We build and service machine-loading cells, and need a small six-axis industrial arm to move workpieces between lathes, mills and gauges.
Our fitters keep these arms running under fixed-price contracts, so every repair is our cost.

1. Carry 7 kg, gripper included, with its centre of mass up to 100 mm out from the tool flange and 50 mm to its side. Hold it at full stretch for as long as the cell waits.
2. Reach 906 mm from the first axis to the wrist centre.
3. Turn the first three axes at 300°/s or more, the next two at 400°/s and the last at 600°/s. Swing at least 150° each way at the base and bend the wrist at least 100° each way.
4. Return to a taught point within ±0.05 mm.
5. Measure no more than 300 mm across the shoulder and upper arm, because our machines stand close together.
6. Weigh no more than 60 kg.
7. Stand on the floor or hang from a ceiling, on four M12 bolts at the corners of a 180 mm square. The tool flange is ISO 9409-1-31.5-4-M5.
8. Withstand coolant and chips to IP67.
9. Run from our separate cabinet: 230 V AC, 2.5 kW at most.
10. Offer four air lines (4 mm tube, 5 bar) and eight signal lines (30 V, 0.5 A) on the forearm. No line may hang outside the arm on the way there.
11. Stay where it is when power fails.
12. Let a fitter change any short-lived drive part in the cell with hand tools, with the arm still bolted down.
13. We take 800 a year and aim at €6,500 each, without the cabinet.
14. The maker is a general machine builder with turning, milling, grinding, sheet metal, welding, painting and assembly. Foundries, forges, moulders, gear cutters, heat treaters, electronics firms and rubber converters supply the rest.

## Design

**What the shoulder has to hold**

I number the axes from the floor up. Axis 2 tilts the upper arm and works against the largest gravity load, so I size it first. It stands 30 mm ahead of axis 1. The upper arm is 440 mm long, and the wrist centre lies 435 mm along and 35 mm above the elbow. Stretched, that gives 30 + 440 + √(435² + 35²) = 906 mm.

The flange is 83 mm beyond the wrist centre and the load up to 100 mm beyond that, so the load's lever on axis 2 is 1.06 m: 7 × 9.81 × 1.06 = 73 N m. With the links and their drives I estimate about 180 N m, still to be measured.

The repeatability rules out ordinary planetary gearheads. One arc-minute of play at 876 mm moves the wrist 0.25 mm, five times the allowance. I choose strain wave reducers throughout, each with its own crossed roller output bearing. For axis 2, a 1,000 W servo gives 3.18 N m at its rated speed. Through 81 turns at 75% efficiency that is 193 N m, and the size 32 reducer bears 217 N m on average. A 750 W motor would give only 145 N m.

Speed settles the ratio. On grease this reducer takes 4,800 rpm at its input. At the required 300°/s a 100:1 unit with its motor on the moving arm would turn at 5,050 rpm. The 80:1 unit reaches 355°/s at 4,793 rpm.

**Where to put a 135 mm motor**

Motor 2 is 135 mm long. Bolted outside a shoulder cheek, it would end 225 mm from the middle, and with 130 mm on the other side the arm would be 355 mm wide. Laid crosswise in the upper arm's 120 mm neck, it would need a much wider neck and a belt. So it lies on axis 2, mostly inside the upper arm's drum, and drives its reducer directly. The shoulder stays about 260 mm wide.

The near cheek holds the reducer with sixteen M5 screws on a 100 mm circle. At the 395 N m peak each carries 395 / 0.05 / 16 = 494 N by friction. A ball bearing on a hollow steel stub supports the drum's far side. Motor 2 comes out through that stub, and the harness goes in through it.

Axes 1, 3 and 4 have belts, which leave the middle of their joints free:

- Axis 1 has no gravity load. Its 750 W motor gives 138 N m steadily, and the reducer allows 395 N m at peak.
- Axis 3 needs 43 N m for the load and about 22 N m for the forearm and wrist. A 400 W motor through a size 25 reducer gives 74 N m; 200 W would give half.
- Axis 4 needs 7 × 9.81 × 0.19 = 13 N m with the wrist bent square. A 200 W motor and a size 20 reducer give 28 N m.

**A wrist without a motor in it**

Axis 5 also sees 13 N m from the load, and a 100 W motor gives it 18 N m. Motor 6 would be simplest in line with the flange. But its 40 mm frame needs 20 mm on each side of axis 6, and reducer 5 with its lid comes within 11.5 mm. Placed ahead of the wrist drum, it would push the flange out by some 68 mm and add 4.7 N m, which leaves nothing for the wrist's own weight.

Both wrist motors therefore lie crosswise in the forearm. One belt drives reducer 5. The other turns a cross shaft and a mitre gear pair ahead of reducer 6, so any play in the gears is divided by fifty at the flange. Axis 6 has 11 N m for the 3.4 N m of a load 50 mm off centre. Motor 6 must also turn when axis 5 does: 5,875 + 75 = 5,950 rpm with both at full speed, against a limit of 6,000.

**Links, covers and the price**

The drives weigh about 22 kg, which leaves 38 kg of the limit. Even fifteen kilograms of aluminium castings would become about 40 kg in iron, so the links are A356 aluminium.

They are closed, hollow shapes with a nominal 6 mm wall. Steel die cores could not be drawn out of them, and 800 arms a year would have to repay thirteen sets of dies. Sand casting with cores suits both shape and price. It asks for draft from the parting plane, 2 mm of stock on machined faces, and openings large enough to support the cores and clear out the sand.

The forearm is split 226 mm behind the wrist. The sixteen M3 screws of reducer 4 then lie about 90 mm inside an open spacer, where a driver reaches them.

Sheet covers and motor plates are laser cut. The stubs and the seal ring are C45, hardened where a seal runs. The pulleys on reducers 1, 3, 4 and 5 are hard-anodised 7075. The two forearm covers are identical, as are both wrist motors and their plates, and one gasket pattern fits both sides of the upper arm. Servos, reducers, bearings, seals, belts and the other pulleys are bought.

Hard stops on axes 1 to 3 are 12 mm hardened dowels in urethane collars. On axis 2 the peak torque puts 4.4 kN on a pin 90 mm from the axis. The load acts 11 mm from the pin's root, so bending is 4,370 × 11 / 170 = 283 MPa; hardened steel bears over 1,000 MPa. But at the mouth of its 18 mm seat the pin presses with about 155 MPa, and the cast aluminium yields at some 165 MPa.

**Ten lines through an 18 mm bore**

The harness runs inside from the rear connector plate to the forearm. The tightest place is the sleeve through reducer 4: nine lines of 4 mm and one earth wire of 2.2 mm fill 46% of its 18 mm bore. The electric lines are loose cores without a jacket, and the bundle is tied or held in a saddle on both sides of each joint it crosses, with slack between. At axis 2 they bow past the axis, so that they are long enough at every angle. Steel sleeves keep them off the fast input shafts, and acetal bushes line the stubs.

**Building it and getting back in**

Reducer 1 is bolted to the shoulder, then to the base from below. Motor 1 follows through the base's underside. The upper arm is lowered into its fork and bolted to the near cheek; the stub and motor 2 enter from the far side. The elbow goes in the same way, followed by the spacer and forearm. The wrist is built on the bench and slid into the forearm's fork. The harness is threaded and tied, the belts are tensioned and the covers closed. A plugged M10 port in the elbow serves the leak test.

**Against the brief**

- Payload: the rated torques exceed the estimated holding loads on every axis, but axis 2 has only about 7% in hand, too little to show it on an estimate. Its load has to be worked out from the drawn masses, and a long hold at full stretch is to be tested warm.
- Reach: met, 906 mm.
- Speed: met by the input limits, at 355°/s for axes 1 to 3, then 480, 450 and 705°/s, against 300, 400, 400 and 600°/s. Axis 5 runs its motor at its full 6,000 rpm.
- Swing: met, ±170° at the base and ±120° at the wrist, for ±150° and ±100°.
- Repeatability: to be tested.
- Width: met, about 260 mm of 300 mm.
- Mass: met on paper at 52 kg; the first arm is to be weighed.
- Mounting and tool flange: met, with four 13.5 mm holes on the 180 mm square and four M5 threads on a 31.5 mm circle.
- IP67: to be tested. Every cover has a gasket and every joint a seal.
- Supply: to be tested. The motors' ratings add up to 2,550 W, so the cabinet must limit simultaneous peaks; the buyer has yet to say whether it can.
- Air and signals: met, with four 4 mm tubes for 5 bar and eight lines for 30 V, 0.5 A, all inside.
- Power failure: every motor has a spring-applied brake; holding at full stretch is to be tested.
- Service: missed for belt 1, which comes out through the underside, so the arm must leave its mount. Before release the base needs a gasketed opening in its side, through which the belt can be changed once the harness is drawn back and motor 1 unscrewed and lowered; its size and the loss of stiffness have to be worked out. Belts 3, 5 and 6 lie behind side covers. Belt 4 can be changed in place, but runs round the harness, which must first be drawn back. A joint without its belt has no brake, so the arm must be propped. Motor 1 and reducer 1 are also unscrewed from below; their service life has to be worked out.
- Price: not costed; quotes must show whether €6,500 can be kept. Sand castings, shared parts and standard drives serve it.

The stop pins bear the drives' peak torque, though their seats aren't shown to. They can't take the estimated 260 J of the stretched arm at full speed, and must be renewed after such an overrun. An arm that breaks through could strike someone, so before release the stops of axes 1 to 3 need stronger pins, deeper seats and longer buffers that halt it fully loaded from full speed; these have to be worked out and tested, and may cost some swing. The model still has the weaker stops, and its base lacks the side opening for belt 1.

Two further weak spots stay open. Axes 4 and 6 have no hard stops and rely on their encoders and the controller. Past its range, axis 5 meets the forearm metal on metal. Before release axis 4 needs a stop, to spare the harness, and axis 5 a buffer; the buyer must be asked whether axis 6 may do without.

design.py (build123d, millimetres) builds the pieces and their assembly, and ends with product, the parts list, where each made piece names the folder of its shop programs. Its other words: bodies: what moves as one, the first standing still; joins: how the copies of a body hold; joints: a tree, each at 0 in the pose drawn; couples: gears, screws, belts and cables; cables: drawn only; order: each copy with the way it comes from, and how far; show: about six seconds of the product at work; stands: false if it is held, hung or bolted down; mounted: what a wall, door or bench holds; yearly: how many are made in a year; spec: the ratings, loads, sizes and flows of such a product; drives: what moves each axis; tools: tool points with their payload; unit: two parts of one bought reducer or screw. Part 1 of 5:

FILE: design.py
"""Six-axis industrial arm, 7 kg payload, 906 mm reach: cast aluminium links, servo motors, belts and strain wave reducers."""

import functools
import math
from collections import namedtuple

from build123d import *


# ---------------------------------------------------------------- Axes
# Each link has its origin on its own axis. The arm reaches toward -x; "near" is -y and "far" is +y.
SHOULDER_Z = 210
J2_X, J2_Z = -30, 170
UPPER_L, ELBOW_RISE, FORE_L, FLANGE_L = 440, 35, 435, 83
LEAN, NOD = 15, -25

# ---------------------------------------------------------------- Shop sizes
DRAFT = math.tan(math.radians(1.1))  # the links part on their middle plane
STOCK, WALL, RIM = 2, 6, 10  # machining stock, cast wall and the width of a cover's seat
BLEND = 3  # round the foot of a cast pad or lug
GASKET, SQUEEZED = 1, 0.8  # soft NBR, 40 Shore A, squeezed by a fifth
# The connector plate and the forearm covers are thin: they bear on metal, round a narrow gasket of double thickness in a rebate.
REBATE_W, REBATE_DEPTH, REBATE_PLAY = 3, 1.5, 0.2
FIT, WIDE_FIT = 0.02, 0.1  # the play of a pilot in a bored seat, and in one too wide for the boring head
GRIP, END_FLOAT = 0.0003, 0.3  # a bearing's housing is tight by this share (N7), and a stub's shoulder stands so far off it
BOND = 0.04  # the play of a stub or the trunnion in its bearing, which anaerobic retaining compound fills
PITCH = {3: 0.5, 4: 0.7, 5: 0.8, 6: 1, 8: 1.25, 10: 1, 12: 1}  # M10 and M12 are fine threads
CLEARANCE = {3: 3.4, 4: 4.5, 5: 5.5, 6: 6.6}
CAP_HEAD = {3: 5.5, 4: 7, 5: 8.5, 6: 10}  # ISO 4762
BUTTON_HEAD = {3: 5.7, 4: 7.6, 5: 9.5}  # ISO 7380

# ---------------------------------------------------------------- Drives
Reducer = namedtuple("Reducer",
                     "spline_d ring_d width step cup_d spline_pcd spline_n ring_pcd ring_n screw recess_d oring cord hollow shaft_d input_pcd")
SIZE_32 = Reducer(110, 142, 42, 14, 81, 100, 16, 132, 12, 5, 70, 82, 2, 36, 50, 43.5)  # hat type, axes 1 and 2
SIZE_25 = Reducer(85, 110, 34, 11, 63.5, 77, 16, 102, 12, 4, 54, 62, 1.5, 29, 43, 37)  # axis 3
SIZE_20 = Reducer(70, 90, 29, 9, 51, 62, 16, 84, 12, 3, 44, 52, 1.5, 21, 34, 28.5)  # axis 4
SIZE_17 = Reducer(60, 80, 18.5, 5, 43, 54, 12, 74, 12, 3, 38, 44, 1.5, 9, 25, 17.5)  # open flat type, axis 5; its shaft is the pulley's
CAM_HUB_D, CAM_SUNK, GEAR_LID_T = 27, 2.7, 1  # the hub of its cam, under the spline's face, and the lid behind it
TAP_ROOM, RING_PILOT = 5, 8  # a deep seat opens this far round its threads, for the tool's holder, and centres so much of the ring
RECESS, INPUT_SUNK, INPUT_N = 3, 1, 4  # the spline's centring recess, and the input shaft under its face
HAND_D, HAND_T, HAND_STEP_D, HAND_STEP_T, HAND_PCD, HAND_N = 79, 15, 63, 6, 71, 12  # the cup reducer of axis 6
HAND_PILOT_D, HAND_PILOT_L = 48, 6
HAND_THREAD, HAND_RUN_OUT = 5.8, 1.5  # its blind threads, and the pitches drilled past them, end short of the wrist's reliefs

# Turns of the input for one of the joint; N m that the reducer bears on average and at peak; degrees a second.
# On grease, size 32 takes 4800 rpm, size 25 5600, size 20 6500 and size 17 7300; the inputs reach 4733, 4793, 4733, 4080, 6000 and 5875.
Drive = namedtuple("Drive", "ratio turns lasting peak speed")
DRIVES = {1: Drive(80, -80, 217, 395, 355), 2: Drive(80, -81, 217, 395, 355), 3: Drive(80, -80, 113, 178, 355),
          4: Drive(50, 51, 44, 73, 480), 5: Drive(80, -80, 21, 29, 450), 6: Drive(50, -50, 26, 34, 705)}
RATED_RPM, TOP_RPM, OVERLOAD, REDUCER_YIELD, BELT_YIELD = 3000, 6000, 3, 0.75, 0.97

# The motors have standard faces, and shafts cut short to the robot maker's order.
Servo = namedtuple("Servo", "watts frame pcd pilot screw holes flange stator brake encoder shaft_d shaft_l shoulder key end_screw plate socket")
SERVO_1000 = Servo(1000, 80, 90, 70, 6, 4, 8, 82, 30, 23, 19, 22, 4, 6, 5, 6, 18)  # axis 2
SERVO_750 = Servo(750, 80, 90, 70, 6, 4, 8, 73, 30, 23, 19, 22, 4, 6, 5, 6, 18)  # axis 1
SERVO_400 = Servo(400, 60, 70, 50, 4, 4, 6, 70, 28, 20, 14, 17, 3, 5, 4, 4, 6)  # axis 3
SERVO_200 = Servo(200, 60, 70, 50, 4, 4, 6, 47, 28, 20, 14, 19, 3, 5, 4, 6, 6)  # axis 4
SERVO_100 = Servo(100, 40, 46, 30, 3, 2, 5, 42, 17, 18, 8, 8.5, 1, 2, 3, 3, 6)  # axes 5 and 6
SOCKET, MOTOR_PLUG, PLUG_NOSE, PLUG_LEAD = (10, 9), (10, 18, 11), (6.5, 3.5), 7  # angle plugs; the lead leaves this far above the socket

BELT_PITCH, BELT_CORD, BELT_BACK, BELT_TOOTH = 5, 1.14, 1.5, 2.06  # HTD 5M
Stage = namedtuple("Stage", "servo motor_teeth teeth belt_l width rise")  # rise: from the motor's face to the middle of the belt
STAGE_1 = Stage(SERVO_750, 34, 34, 290, 12, 18)
STAGE_3 = Stage(SERVO_400, 32, 32, 500, 10, 14)
STAGE_4 = Stage(SERVO_200, 20, 24, 225, 10, 16)
STAGE_5 = Stage(SERVO_100, 20, 20, 325, 6, 8.7)
STAGE_6 = Stage(SERVO_100, 20, 20, 440, 6, 8.7)
STAGES = {1: STAGE_1, 3: STAGE_3, 4: STAGE_4, 5: STAGE_5, 6: STAGE_6}
GROOVE_R, GROOVE_DEPTH, TIP_R, TIP_SPREAD = 1.6, 2.2, 0.5, 2.13  # the groove of HTD 5M: round root, flared flanks, round tips
MITRE_TEETH, MITRE_MODULE, MITRE_FACE, MITRE_HUB_D, MITRE_BACK, MITRE_SCREW = 20, 1, 4.3, 16, 21, 16

Ring = namedtuple("Ring", "bore outside width")
BEARING_2, BEARING_3, BEARING_5, BEARING_6 = Ring(120, 150, 16), Ring(60, 78, 10), Ring(45, 55, 6), Ring(8, 16, 5)
PULLEY_BEARING, PULLEY_BEARING_HUB = Ring(25, 32, 4), 4.5  # two carry pulley 5 in its clamp ring
SEAL_1, SEAL_2, SEAL_3, SEAL_4, SEAL_5 = Ring(142, 160, 8), Ring(120, 150, 6), Ring(65, 80, 6), Ring(78, 98, 5), Ring(45, 52, 4)
SEAL_6, SEAL_6_Y, GEAR_SHIM = Ring(10, 14, 3), 28, Ring(8.1, 10.5, 2)  # on the cross shaft's collar, and behind the pinion
SEAL_RING_T, SEAL_RING_RIM, SEAL_RING_HOLE = 4, 4, 26
# The hard stops are hardened dowels in urethane collars. They hold a drive's peak torque, and are renewed after an overrun at speed.
STOP_PIN_D, STOP_PIN_L, STOP_BORE, STOP_ROOT_D = 12, 32, 11.6, 24
STOP_PRESS = 0.02  # their holes are reamed this much under size, so that warm aluminium still grips them

# ---------------------------------------------------------------- Base
BASE_H, BASE_R, BASE_FOOT_R, BASE_BAND = 209, 119, 108.5, 19
FOOT, FOOT_H, FOOT_CORNER, FOOT_SEAT, FOOT_BOLTS, FOOT_HOLE = 206, 23, 10, 20, 180, 13.5
SEAT_CUTTER, WASHER_ROOM = (80, 6), 27  # a disc faces each corner under the cone's overhang, for an M12 washer, ISO 7089
FOOT_PAD_L, FOOT_PAD_Y, FOOT_PAD_H, FOOT_PAD_HOLES = 100, 112, 25, 80
BOX_X, BOX_Y, BOX_LOW, BOX_TOP, BOX_BEVEL, BOX_BLEND = 176, 62, 16, 200, 14, 14
BOX_OPENING = (50, 29, 185)  # half width, bottom, top
BOX_REBATE_R = 14.5
GAUGE_X, GAUGE_Z, GAUGE_PAD, GAUGE_T = 135.5, 97.5, (51, 31), 2  # the small plate on the box
GAUGE_OUTLINE = [(-22.5, -11.5), (-14.5, -11.5), (-14.5, 2.5), (14.5, 2.5), (14.5, -2), (22.5, -2), (22.5, 12.5), (-22.5, 12.5)]
GAUGE_HOLES = [(-10, 7.5), (10, 7.5)]
STOP_1_X, STOP_1_BOSS, STOP_1_D, STOP_1_H, STOP_1_PIN_H = 135, 34, 20, 8, 16
DECK_Z, DECK_UNDER, DECK_HOLE = 186, 176, 60
BOTTOM_D, BOTTOM_SEAT, BOTTOM_OPENING, BOTTOM_PCD, BOTTOM_N, BOTTOM_T = 208, 5.5, 186, 197, 16, 3
BOTTOM_GASKET_D, BOTTOM_LEDGE = 203, 19  # the plate bears on metal outside its gasket
MOTOR_1_Z, POST_D, POSTS = 145, 14, [(x, side * y) for x, y in ((-26, 60), (-56, 50)) for side in (-1, 1)]
EARTH_POST, SHOULDER_EARTH = (45, -55), (46, 72)
TERMINAL_T, TERMINAL_L, TERMINAL_BARREL = 0.8, 14, (4, 5)  # DIN 46234 5-2.5; its barrel across and along
JACK_X, JACK_L = 64, 50  # the post and the screw that tension belt 1
PANEL_T, PANEL_HOLES = 3, [(side * y, z) for y, z in ((48, 189), (56, 108), (56, 29), (20, 22)) for side in (-1, 1)]
PLUG_Z, PLUG_FLANGE, PLUG_BODY, PLUG_HOOD = 89, (102, 53, 5), (94, 44, 16), (86, 37, 27)
PLUG_CUTOUT, PLUG_DEPTH, PLUG_HOLES = (82, 35), 16, (92, 44)
PLUG_SEAL = Ring(3.6, 7.5, 1)  # a bonded seal under each of its screws
PLUG_MODULES = [(-14, 6, 5.5, 4, 5), (8, 4, 6, 3, 4), (23, 2.6, 5, 5, 5)]  # motors, brakes, encoders: middle, pitches, pins across and up
AIR_INLETS, SIGNAL_INLET = [(y, z) for z in (141, 171) for y in (12, 38)], (25, 156)
BOARD_Z, BOARD, BOARD_HOLES = 49, (90, 32, 1.6), (82, 24)
CLINCH_D, CLINCH_SHANK, CLINCH_THREAD, STANDOFF_L, BLIND_NUT = 4.2, 1.4, 7, 12, (6.35, 9.6)  # blind self-clinching M3, so no hole opens the plate
ENCODER_SOCKETS, LEAD_SOCKET, BATTERY_SOCKETS = [(6 * k - 27, -6) for k in range(6)], (-8, 10), [(31, -6), (31, 6)]  # on the board
BATTERY_AT, BATTERY, BATTERY_EARS, BATTERY_EAR_T = (-20, 152), (32, 56, 18), 42, 2.5

# ---------------------------------------------------------------- Shoulder
# Sections of its skin: height, middle, half length, half width, fullness (2 is an ellipse)
SHOULDER_ROWS = [(-14, 0, 119, 119, 2), (4, 0, 119, 119, 2), (22, 0, 119, 119, 2), (41, 0, 118, 121, 2.15), (60, -2, 112, 124, 2.55),
                 (80, -6, 99, 127, 3.2),
                 (102, -14, 93, 129, 3.9), (125, -21, 90, 130, 4.4), (148, -27, 89, 130, 4.5), (170, -30, 89, 130, 4.5), (194, -30, 86, 130, 4.1),
                 (215, -30, 77, 129, 3.5), (231, -30, 65, 124.5, 2.9), (244, -30, 50, 115, 2.5), (254, -30, 31, 98, 2.2)]
CHEEK_R, CHEEK_Y, CHEEK_PAD_Y, CHEEK_SEAT_Y, CHEEK_RIM_Y = 80, 74, 73, 90, 105
# Outlines run anticlockwise round circles (x, z, radius); a negative radius is a hollow.
SHOULDER_FRONT, SHOULDER_REAR = (-186, 76, -100), (138, 112, -75)
SHOULDER_SIDE = [(J2_X, J2_Z, CHEEK_R), SHOULDER_FRONT, (-125, 60, -38), (-140, 11, 8), (-140, 6, 8), (150, 6, 8), (150, 27, 8), SHOULDER_REAR]
SHOULDER_GAP = [(-150, 38, 20), (-14, 8, -60), (40, 18, -50), (150, 58, 20), (150, 250, 20), (-150, 250, 20)]
SHOULDER_GAP_EDGE = (14, 12)  # the floor rises this much at the cheeks, over this width
SHOULDER_WINDOW_Y = 70  # the cable window in the far cheek starts where the floor has risen clear of it
LUG_X, LUG_W, LUG_H = -136, 14, 20
SHOULDER_PAD_Y, SHOULDER_PAD_Z, SHOULDER_PAD_R, ACCESSORY_PITCH = 126, 30, 8, 30
CAP_D, CAP_SEAT_Y, CAP_ROOM_D, CAP_PCD, CAP_TURN, CAP_HEAD_Y = 120, 116, 111, 80, 60, 125.5
BONDED_SEAL = Ring(4.5, 7, 1)  # under the round cover's screws
HOOD_Z, HOOD_HEAD_Y = 12, 98  # the far cover
HOOD_SEAT = [(J2_X, J2_Z, CHEEK_R), SHOULDER_FRONT, (-56, 35, 22), (56, 35, 22), SHOULDER_REAR]
HOOD_SCREWS = [(-47, 243.5, 103), (-95.5, 207.5, 150), (-101.5, 145, 200), (-81, 80, 180), (-56, 17.5, 270), (0, 17.5, 270), (56, 17.5, 270),
               (62, 87.5, 15), (48, 163, 10), (21, 226, 48)]  # x, z, outward
SLEEVE_1, SLEEVE_4 = (35, 32, 62, 3), (20, 18, 48, 2)  # outside, bore, flange, its thickness
CLAMP_2_T, CLAMP_3_T, CLAMP_5_T = 6, 2, 1.5
Stub = namedtuple("Stub", "bearing seal pilot play flange pcd screw screws bore bush_bore bush_l bush_pcd")
STUB_2 = Stub(BEARING_2, SEAL_2, 121, WIDE_FIT, 136, 127, 3, 12, 112, 108, 44, 127)  # motor 2 passes through it; once warm, its bush threads jack it out
STUB_3 = Stub(BEARING_3, SEAL_3, 66, FIT, 88, 78, 4, 6, 52, 48, 30, 60)
STUB_T, BUSH_T, BUSH_N, BUSH_PLAY = 4, 2.5, 3, 0.3

# ---------------------------------------------------------------- Upper arm
DRUM_R, DRUM_Y, NECK_Y = 80, 72.5, 60
# Sections of its neck: height, front, back, half width at front and back, half width between the bevels, length of a bevel
NECK_ROWS = [(20, -58, 78, 43, NECK_Y, 17), (70, -48, 81, 43, NECK_Y, 17), (120, -40, 83, 43, NECK_Y, 17), (160, -35, 83, 43, NECK_Y, 17),
             (185, -34, 83, 43, NECK_Y, 17),
             (200, -34, 83, 44, 61, 17), (215, -34, 82, 48.5, 67, 20), (230, -33, 82, 56.5, 76, 22), (260, -33, 81, 76, 90, 18),
             (320, -33, 75, 112, 122, 16)]
PRONG_Y, PRONG_PAD_Y, PRONG_FLOOR_Y, PRONG_SEAT_Y = 70.5, 69.5, 77.5, 88
OVAL_TOP, OVAL_LOW, OVAL_HOLLOW = (0, UPPER_L, 63), (24, 275, 56), (-435, 278, -400)
ARM_SIDE = [(8, 8, 68), (-216.5, 150, 300), (-120, 235, 202), OVAL_TOP, OVAL_HOLLOW, (-334, 185, -300), (-64, 84, -25), (-20, 25, 42)]
OVAL = [OVAL_LOW, OVAL_TOP, OVAL_HOLLOW]
ARM_GAP = [(-71.5, 246.5, 30), (12, 292, -25), (42, 286, -30), (125, 290, 30), (125, 505, 30), (-71.5, 505, 30)]
ARM_GAP_EDGE = (22, 22)
FLARE = [(56.5, 95), (57.5, 78, 20), (65, 64), (65, 40)]  # radius and half width of the blend under the covers
ARM_COVER_Y, ARM_COVER_WALL, ARM_HEAD_Y, ARM_BOSSES = 113, 4, 96, [(15, 370), (45, 370)]
ARM_SCREWS = [(-53.5, 464, 156), (-44.5, 382.5, 196), (-32, 314, 185), (-12, 238.5, 225), (69.5, 251, 332), (70.5, 328, 6), (62.5, 405, 6),
              (46.5, 475.5, 37)]
STOPS_2, STOP_D, STOP_L, STOP_2_Y = [(-16, 89), (23, 87.5)], 16, 14, 66
# The belt's pocket in the near prong is drawn in round both ends of the stop track of axis 3
BELT_POCKET = [OVAL_LOW, (50, 350, 22), (67, 400, -9), OVAL_TOP, (-46, 379, -12), (-16.5, 335, 22)]
ADAPTER_T, BEARING_2_Y, MOTOR_3_TURN, ARM_EARTH = 7, 50, 8, (-12, 272)
MOTOR_3_SLOTS = [(u, side * 38) for u in (-2, -24) for side in (-1, 1)]
ARM_SADDLE, SHOULDER_SADDLE = (22, 316), (-12, 84)

# ---------------------------------------------------------------- Elbow, spacer and forearm
TUBE_Y, TUBE_Z, TUBE_EDGE = 53.5, 53, 4  # half sizes of their common section
ELBOW_X, BELLY_Z, BARREL_R, BARREL_Y = -108.5, -66, 63, 69
BACK_TILT, BACK_X = 10, 59.5  # the rear cover's seat leans forward, this far from axis 3
ELBOW_SIDE = [(-125, ELBOW_RISE + TUBE_Z - 8, 8), (-125, ELBOW_RISE - TUBE_Z + 8, 8), (-92, ELBOW_RISE - TUBE_Z - 25, -25), (-20, -27, 45),
              (90, -64, 8), (90, ELBOW_RISE + TUBE_Z - 8, 8)]
STOP_3, STOP_3_Y, STOP_3_BOSS = (-72.5, 13.5), 62, 24
TEST_PORT, SCREW_PLUG, SCREW_PLUG_THREAD = (-42, 60), Ring(10, 14, 3), 8  # M10 x 1, DIN 908
ELBOW_PAD_X = -50
DOME_R, DOME_X, DOME_Z, DOME_EDGE, DOME_WALL = 112, -17, -4, 12, 4
BACK_OPENING = (134, 85, -1)  # length, width and middle, down the seat
DOME_SCREWS, DOME_GRIP = [(u, side * 48) for u in (-72, 69) for side in (-1, 1)], 3  # down the seat, across it
BELLY, BELLY_X, BELLY_T, BELLY_WINDOW, BELLY_HOLES = (96, 92), 11, 4, (66, 64), (84, 80)
BELLY_REBATE = 5  # the plate bears on metal round a narrow gasket of double thickness
RING_4_X, BEARING_3_Y, MOTOR_4_X, MOTOR_4_TURN = -78, 52, -28, 8
MOTOR_4_SLOTS, ELBOW_EARTH = [(-10, 63), (26, 63), (34, 17)], (-26, -30, 67)  # y, z and x, y, z
SPACER_X, SPACER_L, SPACER_WALL, SPIGOT_D, SPIGOT_L = 226, 100, 11, 76, 4
SPACER_BOLT, SPACER_BOLT_SLANT = (215, 41.5, 28), 10  # the heads lean out of the side bays, so that a straight driver reaches them
DOWEL_AT, DOWEL_D, DOWEL_L = (25, -42), 4, 12
HUB_R, TAPER_X = 44.5, 123
FORK_Y, FORK_PAD_Y, FORE_BAY_Y, FORE_FLOOR_Y, FORE_SEAT_Y, FORE_CEILING_Y, FORE_HEAD_Y = 32, 31, 37, 41, 47, 50.3, 50.5
NOTCH_X, SWING = 51, 120
FORE_BAY_X, FORE_WINDOW_X, PLUG_WINDOW_Z, FORE_EARTH = (86, 214), 208, -38, (197, -34)  # the motors' bay, and the room for their plugs
FORE_HOLLOW, FORE_WAIST = (48, -45, -20), (37, -35.5, -15)  # of the belt room in the covers, and in the prongs behind the wrist's reliefs
FORE_SCREWS = [(-39, 0, 180), *((x, side * z, side * 90) for x, z in ((30, 41), (120, 47.5), (210, 47.5)) for side in (-1, 1))]
FORE_BOSSES, BOSS_D, BOSS_H = [(80, -20), (80, 20)], 11, 2
PORT_X, PORT, PORT_HOLES = 176, (58, 46), (50, 38)
PORT_T, PORT_SEAT_Z, PORT_PAD_T, PORT_WINDOW = 8, 45, 11, (42, 28)
AIR_OUTLETS, SIGNAL_OUTLET = [(x, y) for x in (3, 14) for y in (-7, 7)], (-11, 0)

# ---------------------------------------------------------------- Wrist
WRIST_R, WRIST_Y, NOSE_R, COLLAR_R, COLLAR_X, WRIST_X, WRIST_RELIEF = 44, 30.5, 38, 40, 41, 53, 46
BAND_R, BAND_X = 41, 49
ZERO_5_X, ZERO_5_Z = -25.5, 33.5  # the floor of the zero marks on drum and far prong
GREASE_PORT = (60, 8)  # degrees back from the top, and y
TRUNNION_PILOT, TRUNNION_PCD, TRUNNION_HEAD_Y, PINION_BEARING_X = 24, 33, 37.5, 23
TOOL_D, TOOL_T, TOOL_PCD, TOOL_PILOT, TOOL_PILOT_L = 40, 8.5, 31.5, 20, 4  # ISO 9409-1-31.5-4-M5
TOOL_SCREWS, TOOL_SPIGOT, TOOL_GRIP = (75, 105, 165, 195, 255, 285), 10, 5

# ---------------------------------------------------------------- Harness fittings
SHEET = 1.5
SADDLE_W, SADDLE_H, SADDLE_L, SADDLE_PITCH, SADDLE_SPAN = 30, 16, 14, 48, 58
BRACKET_W, BRACKET_FOOT, BRACKET_L, BRACKET_HOLES = 20, 15, 34, [(-5.5, 10), (5.5, 10)]
SHIELD_W, SHIELD_FOOT, SHIELD_L, SHIELD_AT, SHIELD_HOLES = 44, 14, 62, (4, 10), [(-18, 9.5), (18, 9.5)]
GUIDE_W, GUIDE_FOOT, GUIDE_L, GUIDE_HOLES = 40, 12, 110, [(-9, 8.5), (9, 8.5)]  # holds the harness off motor 2
GUIDE_Z, GUIDE_SEAT_D, GUIDE_TIES = 42, 70.6, [(-15.5, 96), (15.5, 96)]
LOCK_WASHER = Ring(3.4, 7, 1.8)  # under the guide's screws
PANEL_THREAD, PANEL_HEX, NUT_T = 12, 14, 3  # of the air inlets and signal sockets
UNION_H, UNION_THREAD, UNION_L, SOCKET_THREAD, SOCKET_L = 9, 12, 18, 7, 9
AIR_THREAD, AIR_THREAD_L, AIR_HEX, AIR_HEX_H, BARB_L = 5, 3.5, 8, 3, 5  # a plug above and a barb below in each air port
END_WASHER = {3: (12, 1), 4: (20, 1.5), 5: (25, 1.5)}  # by the screw in the shaft's end
CENTRE_HOLE = {3: (3.2, 2.6, 9), 4: (4.3, 3.2, 10), 5: (5.3, 4, 12.5)}  # DIN 332 DS: its plain mouth, across and deep, and the thread's end
SLIDE, LONG_SLIDE = (1.5, 1.5), (3.5, 1)  # a motor plate slides toward its pulley and away; the long way, its belt slips on blind
PLATE_1 = [(38, 38), (6, 59), (-42, 69), (-86, 30)]  # half outlines of the motor plates
PLATE_3 = [(32, 27), (6, 44), (-34, 44)]
PLATE_5 = [(21, 21), (8, 35), (-8, 35), (-21, 21)]
PLATE_4 = [(-22, -52), (38, -52), (41, 10), (41, 40), (34, 71), (-18, 71), (-22, 30)]  # y, z in the elbow


# ================================================================ Places: z points out of the face that they lie on
def up(z, x=0, y=0):
    return Pos(x, y, z)


def down(z, x=0, y=0):
    return Pos(x, y, z) * Rot(180, 0, 0)


def near(y, x=0, z=0):
    return Pos(x, -y, z) * Rot(90, 0, 0)


def far(y, x=0, z=0):
    return Pos(x, y, z) * Rot(-90, 0, 0)


def front(x, y=0, z=0):
    return Pos(x, y, z) * Rot(0, -90, 0)


def rear(x, y=0, z=0):
    return Pos(x, y, z) * Rot(0, 90, 0)


def circle(place, pcd, count, start=None):
    """A bolt circle, by default straddling the place's x axis."""
    start = 180 / count if start is None else start
    return [place * Rot(0, 0, start + 360 * k / count) * Pos(pcd / 2, 0, 0) for k in range(count)]


def spots(place, points):
    return [place * Pos(p[0], p[1], 0) for p in points]


def corners(length, width):
    return [(sx * length / 2, sy * width / 2) for sx, sy in ((1, 1), (-1, 1), (-1, -1), (1, -1))]


def sunk(places, depth):
    return [place * Pos(0, 0, -depth) for place in places]


def within(place, others):
    """Where other places lie on this one."""
    return [tuple((place.inverse() * other).position)[:2] for other in others]


def mirrored(half):
    return [*half, *((u, -v, *r) for u, v, *r in half[::-1])]


def polar(radius, angle):
    return Vector(radius * math.cos(math.radians(angle)), radius * math.sin(math.radians(angle)))


# ================================================================ Sketches and bodies
def rounded(points):
    """Lines through points (u, v) or (u, v, radius of that corner)."""
    edges, last = [], Vector(*points[0][:2])
    for before, corner, after in zip(points, points[1:], points[2:]):
        at, radius = Vector(*corner[:2]), corner[2] if len(corner) > 2 else 0
        back, on = ((Vector(*p[:2]) - at).normalized() for p in (before, after))
        half = math.acos(back.dot(on)) / 2
        leg = radius / math.tan(half)
        edges.append(Edge.make_line(last, at + back * leg))
        if radius:
            edges.append(Edge.make_three_point_arc(at + back * leg, at + (back + on).normalized() * radius * (1 / math.sin(half) - 1), at + on * leg))
        last = at + on * leg
    return [*edges, Edge.make_line(last, Vector(*points[-1][:2]))]


def polygon(points):
    return Face(Wire(rounded([*points, points[0]])))


def section(points):
    """Half a turned piece, from (radius, height) points, to revolve about z."""
    return Plane.XZ * polygon(points)


def turned(points, arc=360):
    return Solid.revolve(section(points), arc, Axis.Z)


def tangents(circles):
    """For each circle of an outline: its centre, its radius, the outward direction where the outline meets it, and how far it turns on it."""
    leave = []
    for (x0, y0, r0), (x1, y1, r1) in zip(circles, [*circles[1:], circles[0]]):
        leave.append(math.degrees(math.atan2(y1 - y0, x1 - x0) - math.acos((r0 - r1) / math.hypot(x1 - x0, y1 - y0))))
    return [(Vector(x, y), r, meet, (out - meet) % 360 if r > 0 else -((meet - out) % 360))
            for (x, y, r), meet, out in zip(circles, [leave[-1], *leave], leave)]


def outline(circles, inset=0):
    """The face that a band round these circles encloses."""
    arcs = [[centre + polar(r - inset, meet + turn * k / 2) for k in range(3)] for centre, r, meet, turn in tangents(circles)]
    return Face(Wire([edge for a, b in zip(arcs, [*arcs[1:], arcs[0]]) for edge in (Edge.make_three_point_arc(*a), Edge.make_line(a[2], b[0]))]))


def oblong(length, width, radius, x=0, y=0):
    """The circles of a rectangle with round corners."""
    return [(x + u, y + v, radius) for u, v in corners(length - 2 * radius, width - 2 * radius)]


def slab(circles, edge):
    """A body with this outline in x and z, and this edge all round: points (inset, y) or (inset, y, radius)."""
    faces, stations = [], tangents(circles)
    for (centre, r, meet, turn), (after, r_after, _, _) in zip(stations, [*stations[1:], stations[0]]):
        start, end = (Plane(centre + polar(r, a), x_dir=polar(-1, a), z_dir=polar(1, a - 90)) for a in (meet, meet + turn))
        for line in rounded(edge):
            faces.append(Face.revolve(start * line, abs(turn), Axis(centre, (0, 0, turn))))
            faces.append(Face.extrude(end * line, after + polar(r_after, meet + turn) - end.origin))
    faces += [Pos(0, 0, -y) * outline(circles, inset) for inset, y in (edge[0], edge[-1])]
    return near(0) * Solid(Shell(faces))


def drafted(half, inset=0, radius=0):
    """The edge of a body 2 x half wide that draws from the middle plane; the inset holds at its sides."""
    side = [(inset + radius + 0.5, half), (inset, half, radius)] if radius else [(inset, half)]
    return [*((u, -y, *r) for u, y, *r in side), (inset - half * DRAFT, 0), *side[::-1]]


def block(x0, x1, z0, z1, half, radius=0):
    """A drafted block across the middle plane."""
    return slab(oblong(x1 - x0, z1 - z0, radius + 1, (x0 + x1) / 2, (z0 + z1) / 2), drafted(half, 0, radius))


def pad(circles, root, top, radius=0, slope=0.05):
    """A drafted pad on the near (negative) or far side."""
    crown = [(0, top, radius), (radius + 0.5, top)] if radius else [(0, top)]
    return slab(circles, [(-abs(top - root) * slope, root), *crown])


def boss(place, d, root, radius=1):
    """A round boss whose top lies at the place, running root into the body."""
    return place * turned([(0, 0), (d / 2, 0, radius), (d / 2 + root * 0.05, -root), (0, -root)])


def plug(place, d, depth, reach=25):
    """The sand in a cored hole, with the print that carries it outside."""
    return place * turned([(0, -depth), (d / 2, -depth), (d / 2, 0), (d / 2 - reach * 0.05, reach), (0, reach + d / 5)])


def prism(face, low, high):
    return Solid.extrude(Pos(0, 0, low) * face, (0, 0, high - low))


def evenly(rows, step):
    """Rows at even heights between the given ones, which keeps a loft fair."""
    for z in range(rows[0][0], rows[-1][0] + 1, step):
        low, high = next(pair for pair in zip(rows, rows[1:]) if z <= pair[1][0])
        yield [a + (b - a) * (z - low[0]) / (high[0] - low[0]) for a, b in zip(low, high)]


def oval_section(z, middle, length, width, fullness):
    turns = [polar(1, 90 + 360 * k / 32) for k in range(32)]
    reach = [(abs(t.X) ** fullness + abs(t.Y) ** fullness) ** (-1 / fullness) for t in turns]
    points = [Vector(middle + length * t.X * r, width * t.Y * r, z) for t, r in zip(turns, reach)]
    return Wire([Edge.make_spline(points, periodic=True, parameters=list(range(33)))])


# ================================================================ Machined features: each is cut from the design and read by the programs
class Facing(namedtuple("Facing", "name place length width height", defaults=[8])):
    """An open flat face."""

    def solids(self):
        return [self.place * prism(polygon(corners(self.length, self.width)), 0, self.height)]


class Pocket(namedtuple("Pocket", "name places circles height island", defaults=[0])):
    """A floor at each place with upright walls, round a spigot if there is one."""

    def shape(self):
        face = outline(self.circles)
        return Face(face.outer_wire(), [Wire.make_circle(self.island / 2)]) if self.island else face

    def solids(self):
        return [place * prism(self.shape(), 0, self.height) for place in self.places]


class Grooves(Pocket):
    """A pulley's grooves, each open along its place's x."""


class Bore(namedtuple("Bore", "name places d depth lead fit", defaults=[0, False])):
    """A round seat with a flat floor, its mouth at each place; a fit is H7."""

    def solids(self):
        mouth = [(self.d / 2 + self.lead, 0), (self.d / 2, -self.lead)] if self.lead else [(self.d / 2, 0)]
        tool = turned([(0, 0), *mouth, (self.d / 2, -self.depth), (0, -self.depth)])
        return [place * tool for place in self.places]


class BackFace(namedtuple("BackFace", "name place d hole")):
    """A pad inside a fork, faced from behind through its hole; the place looks out through that hole."""

    def solids(self):
        return [self.place * turned([(0, 0), (self.d / 2, 0), (self.d / 2, -STOCK - 1), (0, -STOCK - 1)])]


class Undercut(namedtuple("Undercut", "name places d width")):
    """A seat under an overhang, cut by a disc that comes in along each place's x; the place looks from the seat into the metal."""

    def solids(self):
        return [place * prism(Face(Wire.make_circle(self.d / 2)), -self.width, 0) for place in self.places]


class Drill(namedtuple("Drill", "name places d depth ream", defaults=[False])):
    """A drilled or reamed hole that ends in the drill's point."""

    def drilled(self):
        return (round(self.d - 0.2, 1), self.depth + 0.6) if self.ream else (self.d, self.depth)

    def solids(self):
        core, deep = self.drilled()
        beyond = [(core / 2, -self.depth), (core / 2, -deep)] if self.ream else []
        tool = turned([(0, 0), (self.d / 2, 0), (self.d / 2, -self.depth), *beyond, (0, -deep - 0.18 * core)])
        return [place * tool for place in self.places]


class Tap(namedtuple("Tap", "name places d depth run_out", defaults=[2])):
    """A tapped hole, drilled run_out pitches deeper than its thread."""

    def drilled(self):
        return round(self.d - PITCH[self.d], 1), self.depth + self.run_out * PITCH[self.d]

    def solids(self):
        core, deep = self.drilled()
        tool = turned([(0, 0), (self.d / 2, 0), (self.d / 2, -self.depth), (core / 2, -self.depth), (core / 2, -deep), (0, -deep - 0.18 * core)])
        return [place * tool for place in self.places]


def seat_d(ring):
    return ring.outside - max(round(GRIP * ring.outside, 2), 0.01)


def mouth_d(unit):
    """The wide part of a reducer's deep seat."""
    return unit.ring_pcd + unit.screw + 2 * TAP_ROOM


def stop_seat(places, proud):
    return Drill("stop pin holes", places, STOP_PIN_D - STOP_PRESS, STOP_PIN_L - proud, True)


def stop_root(place, proud):
    """The boss inside a casting that a stop pin stands in."""
    return boss(place * down(proud - STOP_PIN_L - WALL), STOP_ROOT_D, STOP_PIN_L - proud, 3)


def cuts(features):
    return [solid for feature in features for solid in feature.solids()]


def notches(side, y, screws, width, height):
    """Seats for a cover's screws, open to its edge."""
    turn = 1 if side is near else -1
    return Pocket("screw notches", [side(y, x, z) * Rot(0, 0, turn * out) for x, z, out in screws], [(0, 0, width / 2), (9, 0, width / 2)], height)


def zero_mark(place, length, depth):
    """A slot for the zero gauge."""
    return Pocket("zero mark", [place], [(0, -length / 2, 1.1), (0, length / 2, 1.1)], depth)


# ================================================================ Where the drives lie in their links
def pitch_d(teeth):
    return teeth * BELT_PITCH / math.pi


def centres(stage):
    """The distance between a stage's pulleys, from the length of its belt."""
    straight = stage.belt_l - (stage.teeth + stage.motor_teeth) * BELT_PITCH / 2
    return (straight + math.sqrt(straight**2 - 2 * (pitch_d(stage.teeth) - pitch_d(stage.motor_teeth)) ** 2)) / 4


SHOULDER = Pos(0, 0, SHOULDER_Z)
UPPER = SHOULDER * Pos(J2_X, 0, J2_Z) * Rot(0, LEAN, 0)
ELBOW = UPPER * Pos(0, 0, UPPER_L)
FORE = ELBOW * Pos(-FORE_L, 0, ELBOW_RISE)
WRIST = FORE * Rot(0, NOD, 0)

RING_1_Z = DECK_Z + SIZE_32.width - SHOULDER_Z
RING_2_Y, RING_3_Y, RING_5_Y = CHEEK_PAD_Y - SIZE_32.width, PRONG_PAD_Y - SIZE_25.width, FORK_PAD_Y - SIZE_17.width
SEAT_5_Y = RING_5_Y - GEAR_LID_T
SPLINE_4_X = FORE_L + RING_4_X - SIZE_20.width  # in the forearm
SPACER_END = SPACER_X + SPACER_L
# A motor's face, with x pointing away from the pulley that it drives
MOTOR_1 = up(MOTOR_1_Z, -centres(STAGE_1)) * Rot(0, 0, 180)
MOTOR_2 = near(RING_2_Y - ADAPTER_T)
MOTOR_3 = near(PRONG_FLOOR_Y, 0, UPPER_L) * Rot(0, 0, MOTOR_3_TURN - 90) * Pos(centres(STAGE_3), 0, 0)
MOTOR_4 = front(MOTOR_4_X, 0, ELBOW_RISE) * Rot(0, 0, 180 - MOTOR_4_TURN) * Pos(centres(STAGE_4), 0, 0) * Rot(0, 0, MOTOR_4_TURN)
MOTOR_5, MOTOR_6 = near(FORE_BAY_Y, centres(STAGE_5)), far(FORE_BAY_Y, centres(STAGE_6))
MOTOR_5_SLOTS = [(0, -29), (0, 29)]
BACK = Rot(0, 90 - BACK_TILT, 0) * Pos(0, 0, BACK_X)  # the rear cover's seat
PANEL = rear(BOX_X) * Rot(0, 0, 90)  # the connector plate's inner face, in y and z
SADDLE_HOLES = [(-SADDLE_PITCH / 2, 0), (SADDLE_PITCH / 2, 0)]
BRACKET_1 = down(MOTOR_1_Z, 0, -SLEEVE_1[0] / 2 - 2)
SHIELD = rear(MOTOR_4_X, *SHIELD_AT) * Rot(0, 0, 90)
BRACKET_4 = front(SPLINE_4_X - SPACER_WALL, 0, -SLEEVE_4[0] / 2 - 1) * Rot(0, 0, 90)
GUIDE = MOTOR_2 * down(0, 0, GUIDE_Z) * Rot(0, 0, 180)
JACK = rear(JACK_X + POST_D / 2, 0, MOTOR_1_Z + SERVO_750.plate / 2)
SPACER_BOLTS = [Pos(SPACER_BOLT[0], sy * SPACER_BOLT[1], sz * SPACER_BOLT[2]) * Rot(0, 0, -sy * SPACER_BOLT_SLANT) * front(0)
                for sy in (-1, 1) for sz in (-1, 1)]
SPACER_SEATS = [bolt * up(5) * Rot(-math.copysign(90, bolt.position.Y), 0, 0) * up(-CAP_HEAD[5] / 2 - 0.3) for bolt in SPACER_BOLTS]
SPACER_GRIP = SPACER_X - SPACER_BOLT[0]
TERMINAL_MOUTH = rear(TERMINAL_L, 0, TERMINAL_BARREL[0] / 2)
GREASE_AT = Rot(0, GREASE_PORT[0], 0) * up(WRIST_R, 0, GREASE_PORT[1])

Casting = namedtuple("Casting", "body cores")


def raw(casting):
    return casting.body.cut(*casting.cores) if casting.cores else casting.body


# ================================================================ Base
def box_section(inset=0):
    """The rear box across x, in the coordinates of a rear place."""
    y, low, top, bevel = BOX_Y - inset, BOX_LOW + inset, BOX_TOP - inset, BOX_BEVEL - 0.6 * inset
    side = [(-low, y, 2), (bevel - top, y, 4), (-top, y - bevel, 4)]
    return [(y * DRAFT - low, 0), *side, (-top - (y - bevel) * DRAFT, 0), *((u, -v, r) for u, v, r in side[::-1])]


def box_blend(z, side):
    """A section of the fillet between the cone and a side of the box."""
    cone = BASE_FOOT_R + z * (BASE_R - BASE_FOOT_R) / (BASE_H - BASE_BAND)
    centre = Vector(math.sqrt((cone + BOX_BLEND) ** 2 - (BOX_Y + BOX_BLEND) ** 2), side * (BOX_Y + BOX_BLEND), z)
    inward = [Vector(-centre.X, -centre.Y).normalized(), Vector(0, -side)]
    first, middle, last = (centre + way.normalized() * (BOX_BLEND + 0.1) for way in (inward[0], inward[0] + inward[1], inward[1]))
    return Wire([Edge.make_three_point_arc(first, middle, last),
                 *Wire.make_polygon([last, last + Vector(-25, -4 * side), first], close=False).edges()])

@functools.cache
def base_casting():
    band, under = BASE_H - BASE_BAND, -4 * STOCK
    taper = (BASE_R - BASE_FOOT_R) / band
    half, stop_r = FOOT / 2, STOP_1_BOSS / 2
    foot_plan = polygon([(half + half * DRAFT, 0), *((x, y, FOOT_CORNER) for x, y in corners(FOOT, FOOT)[:2]), (-half - half * DRAFT, 0),
                         *((x, y, FOOT_CORNER) for x, y in corners(FOOT, FOOT)[2:])])
    blend_r = BASE_FOOT_R + FOOT_H * taper
    blend = turned([(0, FOOT_H - 1), (blend_r + 12, FOOT_H - 1), (blend_r - 1, FOOT_H + 2, 6), (blend_r - 2, FOOT_H + 12), (0, FOOT_H + 12)])
    with BuildPart() as body:
        revolve(section([(0, under), (BASE_FOOT_R + under * taper, under), (BASE_R, band), (BASE_R, BASE_H + 8), (0, BASE_H + 8)]), Axis.Z)
        add(prism(foot_plan, under, 2 * FOOT_H) & block(-FOOT, FOOT, 2 * under, FOOT_H, half + 1).fuse(blend))
        add(block(-FOOT_PAD_L / 2, FOOT_PAD_L / 2, under, FOOT_PAD_H, FOOT_PAD_Y + STOCK))
        add(rear(0) * prism(polygon(box_section()), BASE_R / 2, BOX_X + 10))
        add([Solid.make_loft([box_blend(z, side) for z in (BOX_LOW + 3, BOX_TOP - BOX_BEVEL - 2)]) for side in (-1, 1)])
        add(up(0, STOP_1_X) * turned([(0, BOX_TOP - 3), (stop_r + 5, BOX_TOP + 0.4), (stop_r + 1, BOX_TOP + 0.4, BLEND), (stop_r, BASE_H + 8),
                                      (0, BASE_H + 8)]))
        add(pad(oblong(*GAUGE_PAD, 5, GAUGE_X, GAUGE_Z), 1 - BOX_Y, -BOX_Y - 2 - STOCK))
        add(block(-2 * BASE_R, BOX_X + STOCK, -STOCK, BASE_H + STOCK, BASE_R + 1), mode=Mode.INTERSECT)
    opening, dish, seal = BOTTOM_OPENING / 2, SEAL_1.outside / 2, BASE_H - SEAL_1.width
    room = turned([(0, -45), (opening - 4, -25), (opening, -5), (opening, BOTTOM_LEDGE),
                   (BASE_FOOT_R + BOTTOM_LEDGE * taper - WALL, BOTTOM_LEDGE, 3), (BASE_R - WALL, band), (BASE_R - WALL, BASE_H - WALL - 1, 4),
                   (dish + WALL, BASE_H - WALL - 1, 4), (dish + WALL, DECK_Z - 3, 6), (SIZE_32.spline_d / 2 + 2, DECK_UNDER - STOCK),
                   (DECK_HOLE / 2, DECK_UNDER - STOCK), (DECK_HOLE / 2, DECK_Z + STOCK),
                   (SIZE_32.spline_d / 2 - STOCK, DECK_Z + STOCK), (SIZE_32.spline_d / 2 - STOCK, DECK_Z + 5), (dish - 4, DECK_Z + 5, 3),
                   (dish - 4, seal + STOCK), (dish - STOCK, seal + STOCK), (dish - STOCK, BASE_H + 25), (0, BASE_H + 45)])
    posts = [*(boss(down(MOTOR_1_Z + SERVO_750.plate - STOCK, x, y), POST_D, 36, 0) for x, y in (*POSTS, EARTH_POST)),
             boss(down(MOTOR_1_Z - WALL, JACK_X), POST_D - 1, 44, 2)]
    box_room = (rear(0) * prism(polygon(box_section(WALL)), BASE_R / 2,
                                BOX_X - 12)).cut(up(DECK_UNDER - WALL) * prism(polygon(corners(2 * (dish + WALL + 4), FOOT)), 0, BASE_H),
                                                 stop_root(up(BASE_H, STOP_1_X), STOP_1_PIN_H))
    y, low, top = BOX_OPENING
    return Casting(body.part, [room.fuse(box_room, block(BOX_X - 40, BOX_X + 45, low, top, y, 10)).cut(*posts)])


def box_rebate():
    """Round the box's opening, which its draft makes taller in the middle."""
    y, low, top = BOX_OPENING
    return oblong(2 * (y + REBATE_W), top - low + 2 * (REBATE_W + round(y * DRAFT)), BOX_REBATE_R, 0, (low + top) / 2)


def base_features():
    gauge, post = near(BOX_Y + 2, GAUGE_X, GAUGE_Z), MOTOR_1_Z + SERVO_750.plate
    seats = circle(down(FOOT_SEAT), FOOT_BOLTS * math.sqrt(2) - WASHER_ROOM + SEAT_CUTTER[0], 4)
    side_work = []
    for side in (near, far):
        side_work += [
            Facing("reference pad", side(FOOT_PAD_Y, 0, FOOT_PAD_H / 2 - 2), FOOT_PAD_L + 6, FOOT_PAD_H + 8, 4),
            Tap("reference threads", [side(FOOT_PAD_Y, s * FOOT_PAD_HOLES / 2, FOOT_PAD_H / 2) for s in (-1, 1)], 8, 10),
            Drill("reference hole", [side(FOOT_PAD_Y, 0, FOOT_PAD_H / 2)], 3, 5)]
    return [
        Facing("mounting face", down(0), 2 * FOOT_PAD_Y + 16, 2 * FOOT_PAD_Y + 16),
        Bore("bottom plate seat", [down(0)], BOTTOM_D, BOTTOM_SEAT),
        Bore("bottom gasket seat", [down(BOTTOM_SEAT)], BOTTOM_GASKET_D, SQUEEZED),
        Bore("underside of the deck", [down(DECK_UNDER - STOCK - 1)], SIZE_32.spline_d + 1, STOCK + 1),
        Bore("motor and earth posts", [down(post - STOCK - 1, x, y) for x, y in (*POSTS, EARTH_POST)], POST_D + 1, STOCK + 1),
        Drill("floor bolt holes", spots(down(0), corners(FOOT_BOLTS, FOOT_BOLTS)), FOOT_HOLE, FOOT_H + 3),
        Undercut("floor bolt seats", seats, *SEAT_CUTTER),
        Tap("bottom plate threads", circle(down(BOTTOM_SEAT + SQUEEZED), BOTTOM_PCD, BOTTOM_N), 4, 7.5),
        Tap("jack screw thread", [JACK], 5, POST_D + 2),
        Tap("motor plate and earth threads", [down(post, x, y) for x, y in (*POSTS, EARTH_POST)], 5, 12),
        Facing("top face", up(BASE_H, 18), 2 * BASE_R + 46, 2 * BASE_R + 6),
        Bore("seal seat", [up(BASE_H)], SEAL_1.outside, SEAL_1.width, 0.5, True),
        Bore("reducer seat", [up(DECK_Z + 6)], SIZE_32.spline_d, 6, 1.5, True),
        Drill("reducer bolt holes", circle(up(DECK_Z), SIZE_32.spline_pcd, SIZE_32.spline_n), CLEARANCE[5], DECK_Z - DECK_UNDER + 1),
        stop_seat([up(BASE_H, STOP_1_X)], STOP_1_PIN_H),
        Facing("connector plate seat", rear(BOX_X, 0, (BOX_LOW + BOX_TOP) / 2), BOX_TOP, 2 * BOX_Y + 10),
        Pocket("connector gasket rebate", sunk([PANEL], REBATE_DEPTH), box_rebate(), REBATE_DEPTH),
        Tap("connector plate threads", [rear(BOX_X, y, z) for y, z in PANEL_HOLES], 4, 8),
        Pocket("gauge pad", [gauge], oblong(GAUGE_PAD[0] + 6, GAUGE_PAD[1] + 6, 5.5), 4),
        Tap("gauge threads", spots(gauge, GAUGE_HOLES), 3, 5),
        zero_mark(near(BASE_R - 1, 0, BASE_H - 2), 8, 2),
        *side_work]


def make_base():
    casting, tools = raw(base_casting()), cuts(base_features())
    with BuildPart() as base:
        add(casting)
        add(tools, mode=Mode.SUBTRACT)
    return base.part


# ================================================================ Shoulder
@functools.cache
def shoulder_skin(wall=0):
    return Solid.make_loft([oval_section(z - wall * (z > J2_Z) * (z - J2_Z) / CHEEK_R, x, a - wall, b - wall, n) for z, x, a, b, n in SHOULDER_ROWS])


@functools.cache
def shoulder_shape():
    return shoulder_skin() & slab(SHOULDER_SIDE, [(u + (140 - CHEEK_RIM_Y) * DRAFT, y) for u, y in drafted(140)])


def fork_gap(circles, half, edge, wall=0):
    """The room between two prongs, whose floor curves up at each side."""
    rise, width = edge
    side = [(rise - wall, half + wall), (rise / 4 - wall, half + wall - width / 4, width), (-wall, half - width, width)]
    return slab(circles, [*((u, -y, *r) for u, y, *r in side), (-wall - half * DRAFT, 0), *side[::-1]])


def stop_track(place, radius, start, end, depth):
    """The groove in a prong that a stop collar runs in; its ends are the hard stops."""
    over = math.degrees((STOP_D / 2 + 2.5) / radius)
    inner, outer = radius - STOP_D / 2 - 1, radius + STOP_D / 2 + 2
    return place * Rot(0, 0, start - over) * turned([(inner - 0.5, -1), (outer + 0.5, -1), (outer, depth), (inner, depth)], end - start + 2 * over)


@functools.cache
def shoulder_casting():
    hub, ledge, bore, lug = SIZE_32.ring_d / 2 + 8, RING_1_Z + 13, SIZE_32.ring_d / 2 - STOCK, LUG_W / 2 - 0.1
    with BuildPart() as body:
        add(shoulder_shape())
        add(slab([(LUG_X + 2, 0, 2), (-100, 0, 2), (-100, LUG_H + 8, 2), (LUG_X + 2, LUG_H - 2, 2)], drafted(LUG_W / 2, 0, 1)))
        add(prism(polygon(mirrored([(-BASE_R - 7, lug), (1 - BASE_R, lug, 2 * BLEND), (2 - BASE_R, LUG_W), (4 - BASE_R, LUG_W)])), -1, LUG_H + 2))
        add(pad([(s * ACCESSORY_PITCH / 2, SHOULDER_PAD_Z, SHOULDER_PAD_R) for s in (-1, 1)], 5 - BASE_R, -SHOULDER_PAD_Y, 1, 0.15))
        fillet(body.edges(Select.NEW), BLEND)
        add(slab(oblong(300, 300, 5, 0, HOOD_Z + 151.5), [(0, CHEEK_SEAT_Y + STOCK), (-1, 140)]), mode=Mode.SUBTRACT)
    angles = [math.degrees(math.atan2(z, x)) for x, z in STOPS_2]
    track = stop_track(near(CHEEK_Y, J2_X, J2_Z), math.hypot(*STOPS_2[0]), angles[1] - 96, angles[0] + 130, STOP_2_Y + STOP_L + 2 - CHEEK_Y)
    spline_pad = boss(far(STOCK - CHEEK_PAD_Y, J2_X, J2_Z), SIZE_32.spline_d + 2, STOCK + 3, 0)
    pocket = near(0, J2_X, J2_Z) * turned([(0, CHEEK_PAD_Y - 6), (SIZE_32.recess_d / 2 - STOCK, CHEEK_PAD_Y - 6),
                                           (SIZE_32.recess_d / 2 - STOCK, CHEEK_SEAT_Y + STOCK), (CAP_ROOM_D / 2 - 1.5, CHEEK_SEAT_Y + STOCK),
                                           (CAP_ROOM_D / 2 - 1.5, CAP_SEAT_Y + STOCK), (CAP_D / 2 - STOCK, CAP_SEAT_Y + STOCK),
                                           (CAP_D / 2 - STOCK, 131), (CAP_D / 2 - STOCK - 1.5, 155), (0, 155)])
    gap = (fork_gap(SHOULDER_GAP, CHEEK_Y, SHOULDER_GAP_EDGE) & block(-136, 136, 30, 260, CHEEK_Y + 1)).fuse(track).cut(spline_pad).fuse(pocket,
        plug(far(CHEEK_SEAT_Y + STOCK, J2_X, J2_Z), STUB_2.pilot - 2 * STOCK, 25))
    inside = slab([(J2_X, J2_Z, CHEEK_R - 4), SHOULDER_FRONT, (-76, HOOD_Z + 8, 14), (150, HOOD_Z + 8, 14), SHOULDER_REAR],
                  [(WALL, -140), (WALL, CHEEK_Y - 2)])
    cheek = near(0, J2_X, J2_Z) * turned([(0, CHEEK_Y - 2), (CHEEK_R + 26, CHEEK_Y - 2), (CHEEK_R + 26, STOP_2_Y + STOP_L + 2 + WALL, 4),
                                          (CHEEK_R - 9, STOP_2_Y + STOP_L + 2 + WALL, 4), (CHEEK_R - 9, 150), (0, 150)])
    room = (shoulder_skin(WALL) & inside).cut(fork_gap(SHOULDER_GAP, CHEEK_Y, SHOULDER_GAP_EDGE, WALL + 1), cheek,
                                              prism(Face(Wire.make_circle(hub)), 0, ledge))
    underside = turned([(0, -45), (BASE_R - WALL - 4, -20), (BASE_R - WALL, -4), (BASE_R - WALL, HOOD_Z - WALL, 2), (hub, HOOD_Z - WALL, 2), (hub, 3),
                        (bore, 3), (bore, RING_1_Z - STOCK), (SLEEVE_1[2] / 2 - 5, RING_1_Z - STOCK),
                        (SLEEVE_1[2] / 2 - 5, ledge + 4), (0, ledge + 4)])
    window = slab([(-23, 39, 12), (23, 39, 12), (23, 53, 12), (-16, 50.5, 12)], [(0, SHOULDER_WINDOW_Y), (0, CHEEK_SEAT_Y), (1.5, CHEEK_SEAT_Y + 25)])
    return Casting(body.part, [gap, room.fuse(underside, window)])


def shoulder_features():
    cap, seat = near(CHEEK_SEAT_Y, J2_X, J2_Z), far(CHEEK_SEAT_Y, J2_X, J2_Z)
    return [
        Facing("skirt", down(0, -8), 2 * BASE_R + 26, 2 * BASE_R + 6),
        Bore("reducer seat", [down(2)], SIZE_32.ring_d + WIDE_FIT, RING_1_Z - 2, 1.5, True),
        Bore("sleeve seat", [down(RING_1_Z)], SLEEVE_1[2], SLEEVE_1[3], 0.3, True),
        Tap("reducer threads", circle(down(RING_1_Z), SIZE_32.ring_pcd, SIZE_32.ring_n), 5, 14.5),
        Pocket("far cover seat", [far(CHEEK_SEAT_Y, 0, HOOD_Z + 135)], oblong(260, 270, 12), 32),
        Bore("stub seat", [seat], STUB_2.pilot, CHEEK_SEAT_Y - CHEEK_Y + 1, 0.5, True),
        Tap("stub threads", circle(seat, STUB_2.pcd, STUB_2.screws), STUB_2.screw, 8),
        Tap("far cover threads", [far(CHEEK_SEAT_Y, x, z) for x, z, _ in HOOD_SCREWS], 4, 10),
        Tap("saddle threads", spots(far(CHEEK_SEAT_Y, *SHOULDER_SADDLE), SADDLE_HOLES), 3, 8),
        Tap("earth thread", [far(CHEEK_SEAT_Y, *SHOULDER_EARTH)], 5, 11),
        Bore("round cover seat", [near(132, J2_X, J2_Z)], CAP_D, 132 - CAP_SEAT_Y),
        Bore("clamp ring seat", [near(CAP_SEAT_Y, J2_X, J2_Z)], CAP_ROOM_D, CAP_SEAT_Y - CHEEK_SEAT_Y),
        Bore("clamp ring pilot", [cap], SIZE_32.recess_d, CHEEK_SEAT_Y - CHEEK_PAD_Y + STOCK + 1, 0.5, True),
        BackFace("reducer pad", near(CHEEK_PAD_Y, J2_X, J2_Z), SIZE_32.spline_d + 4, SIZE_32.recess_d),
        Drill("reducer bolt holes", circle(cap, SIZE_32.spline_pcd, SIZE_32.spline_n), CLEARANCE[5], CHEEK_SEAT_Y - CHEEK_PAD_Y + 1),
        Tap("accessory threads", [near(SHOULDER_PAD_Y, s * ACCESSORY_PITCH / 2, SHOULDER_PAD_Z) for s in (-1, 1)], 5, 6),
        zero_mark(near(BASE_R - 1, 0, 2), 8, 2),
        zero_mark(front(J2_X - CHEEK_R + 1.5, -CHEEK_Y, J2_Z), 5, 3)]


def make_shoulder():
    casting, tools = raw(shoulder_casting()), cuts(shoulder_features())
    with BuildPart() as shoulder:
        add(casting)
        add(tools, mode=Mode.SUBTRACT)
    return shoulder.part


@functools.cache
def round_cover_casting():
    rim, post, r = CAP_SEAT_Y + SQUEEZED - STOCK, CHEEK_SEAT_Y + CLAMP_2_T - STOCK, CAP_D / 2 - 0.5
    axis = near(0, J2_X, J2_Z)
    posts = [boss(p * Rot(180, 0, 0), 9, 125 - post, 0) for p in circle(near(post, J2_X, J2_Z), CAP_PCD, 4, CAP_TURN)]
    with BuildPart() as body:
        add(shoulder_skin() & axis * turned([(0, rim), (r + 0.1, rim), (r - 0.4, 135), (0, 135)]))
        add(posts)
    room = axis * turned([(0, rim - 1), (r - 4, rim - 1), (r - 4.5, 120, 2), (r - 14, 124.5, 5), (0, 124.5)])
    return Casting(body.part, [room.cut(*posts)])


def round_cover_features():
    post = CHEEK_SEAT_Y + CLAMP_2_T
    feet = [p * Rot(180, 0, 0) for p in circle(near(post, J2_X, J2_Z), CAP_PCD, 4, CAP_TURN)]
    return [
        Facing("posts", far(-post, J2_X, J2_Z), CAP_PCD + 16, CAP_PCD + 16, 4),
        Pocket("rim", [far(-CAP_SEAT_Y - SQUEEZED, J2_X, J2_Z)], oblong(CAP_D + 26, CAP_D + 26, CAP_D / 2 + 12), 8, CAP_PCD + 20),
        Drill("screw holes", feet, CLEARANCE[4], 131 - post),
        Bore("screw seats", circle(near(131, J2_X, J2_Z), CAP_PCD, 4, CAP_TURN), 8, 131 - CAP_HEAD_Y + BONDED_SEAL.width)]


def make_round_cover():
    casting, tools = raw(round_cover_casting()), cuts(round_cover_features())
    with BuildPart() as cover:
        add(casting)
        add(tools, mode=Mode.SUBTRACT)
    return cover.part


@functools.cache
def shoulder_cover_casting():
    rim = CHEEK_SEAT_Y + SQUEEZED - STOCK
    room = shoulder_skin(4.5) & slab(HOOD_SEAT, [(RIM + 0.2, rim - 1), (RIM + 0.5, HOOD_HEAD_Y - 2), (RIM + 3, HOOD_HEAD_Y + 2), (RIM + 3.5, 135)])
    return Casting(shoulder_shape() & slab(oblong(300, 300, 5, 0, HOOD_Z + 150.5), [(0, rim), (1, 135)]), [room])


def shoulder_cover_features():
    return [
        Facing("rim", near(-CHEEK_SEAT_Y - SQUEEZED, -14, 131), 210, 250, 6),
        notches(far, HOOD_HEAD_Y, HOOD_SCREWS, 8.5, 26),
        Drill("screw holes", [near(-CHEEK_SEAT_Y - SQUEEZED, x, z) for x, z, _ in HOOD_SCREWS], CLEARANCE[4], HOOD_HEAD_Y - CHEEK_SEAT_Y)]


def make_shoulder_cover():
    casting, tools = raw(shoulder_cover_casting()), cuts(shoulder_cover_features())
    with BuildPart() as cover:
        add(casting)
        add(tools, mode=Mode.SUBTRACT)
    return cover.part


# ================================================================ Upper arm
def neck(wall=0):
    """The neck's bevelled sides, which flare out to the prongs; it is drawn past its front and back."""
    sections = []
    for z, first, last, edge, face, run in evenly(NECK_ROWS, 15):
        low = edge - (face - edge) * 8 / run - 1.5 * wall
        half = [(last + 8, low), (last - run - wall / 4, face - wall, 16), (first + run + wall / 4, face - wall, 16), (first - 8, low)]
        sections.append(Pos(0, 0, z) * polygon(mirrored(half)).outer_wire())
    return Solid.make_loft(sections)
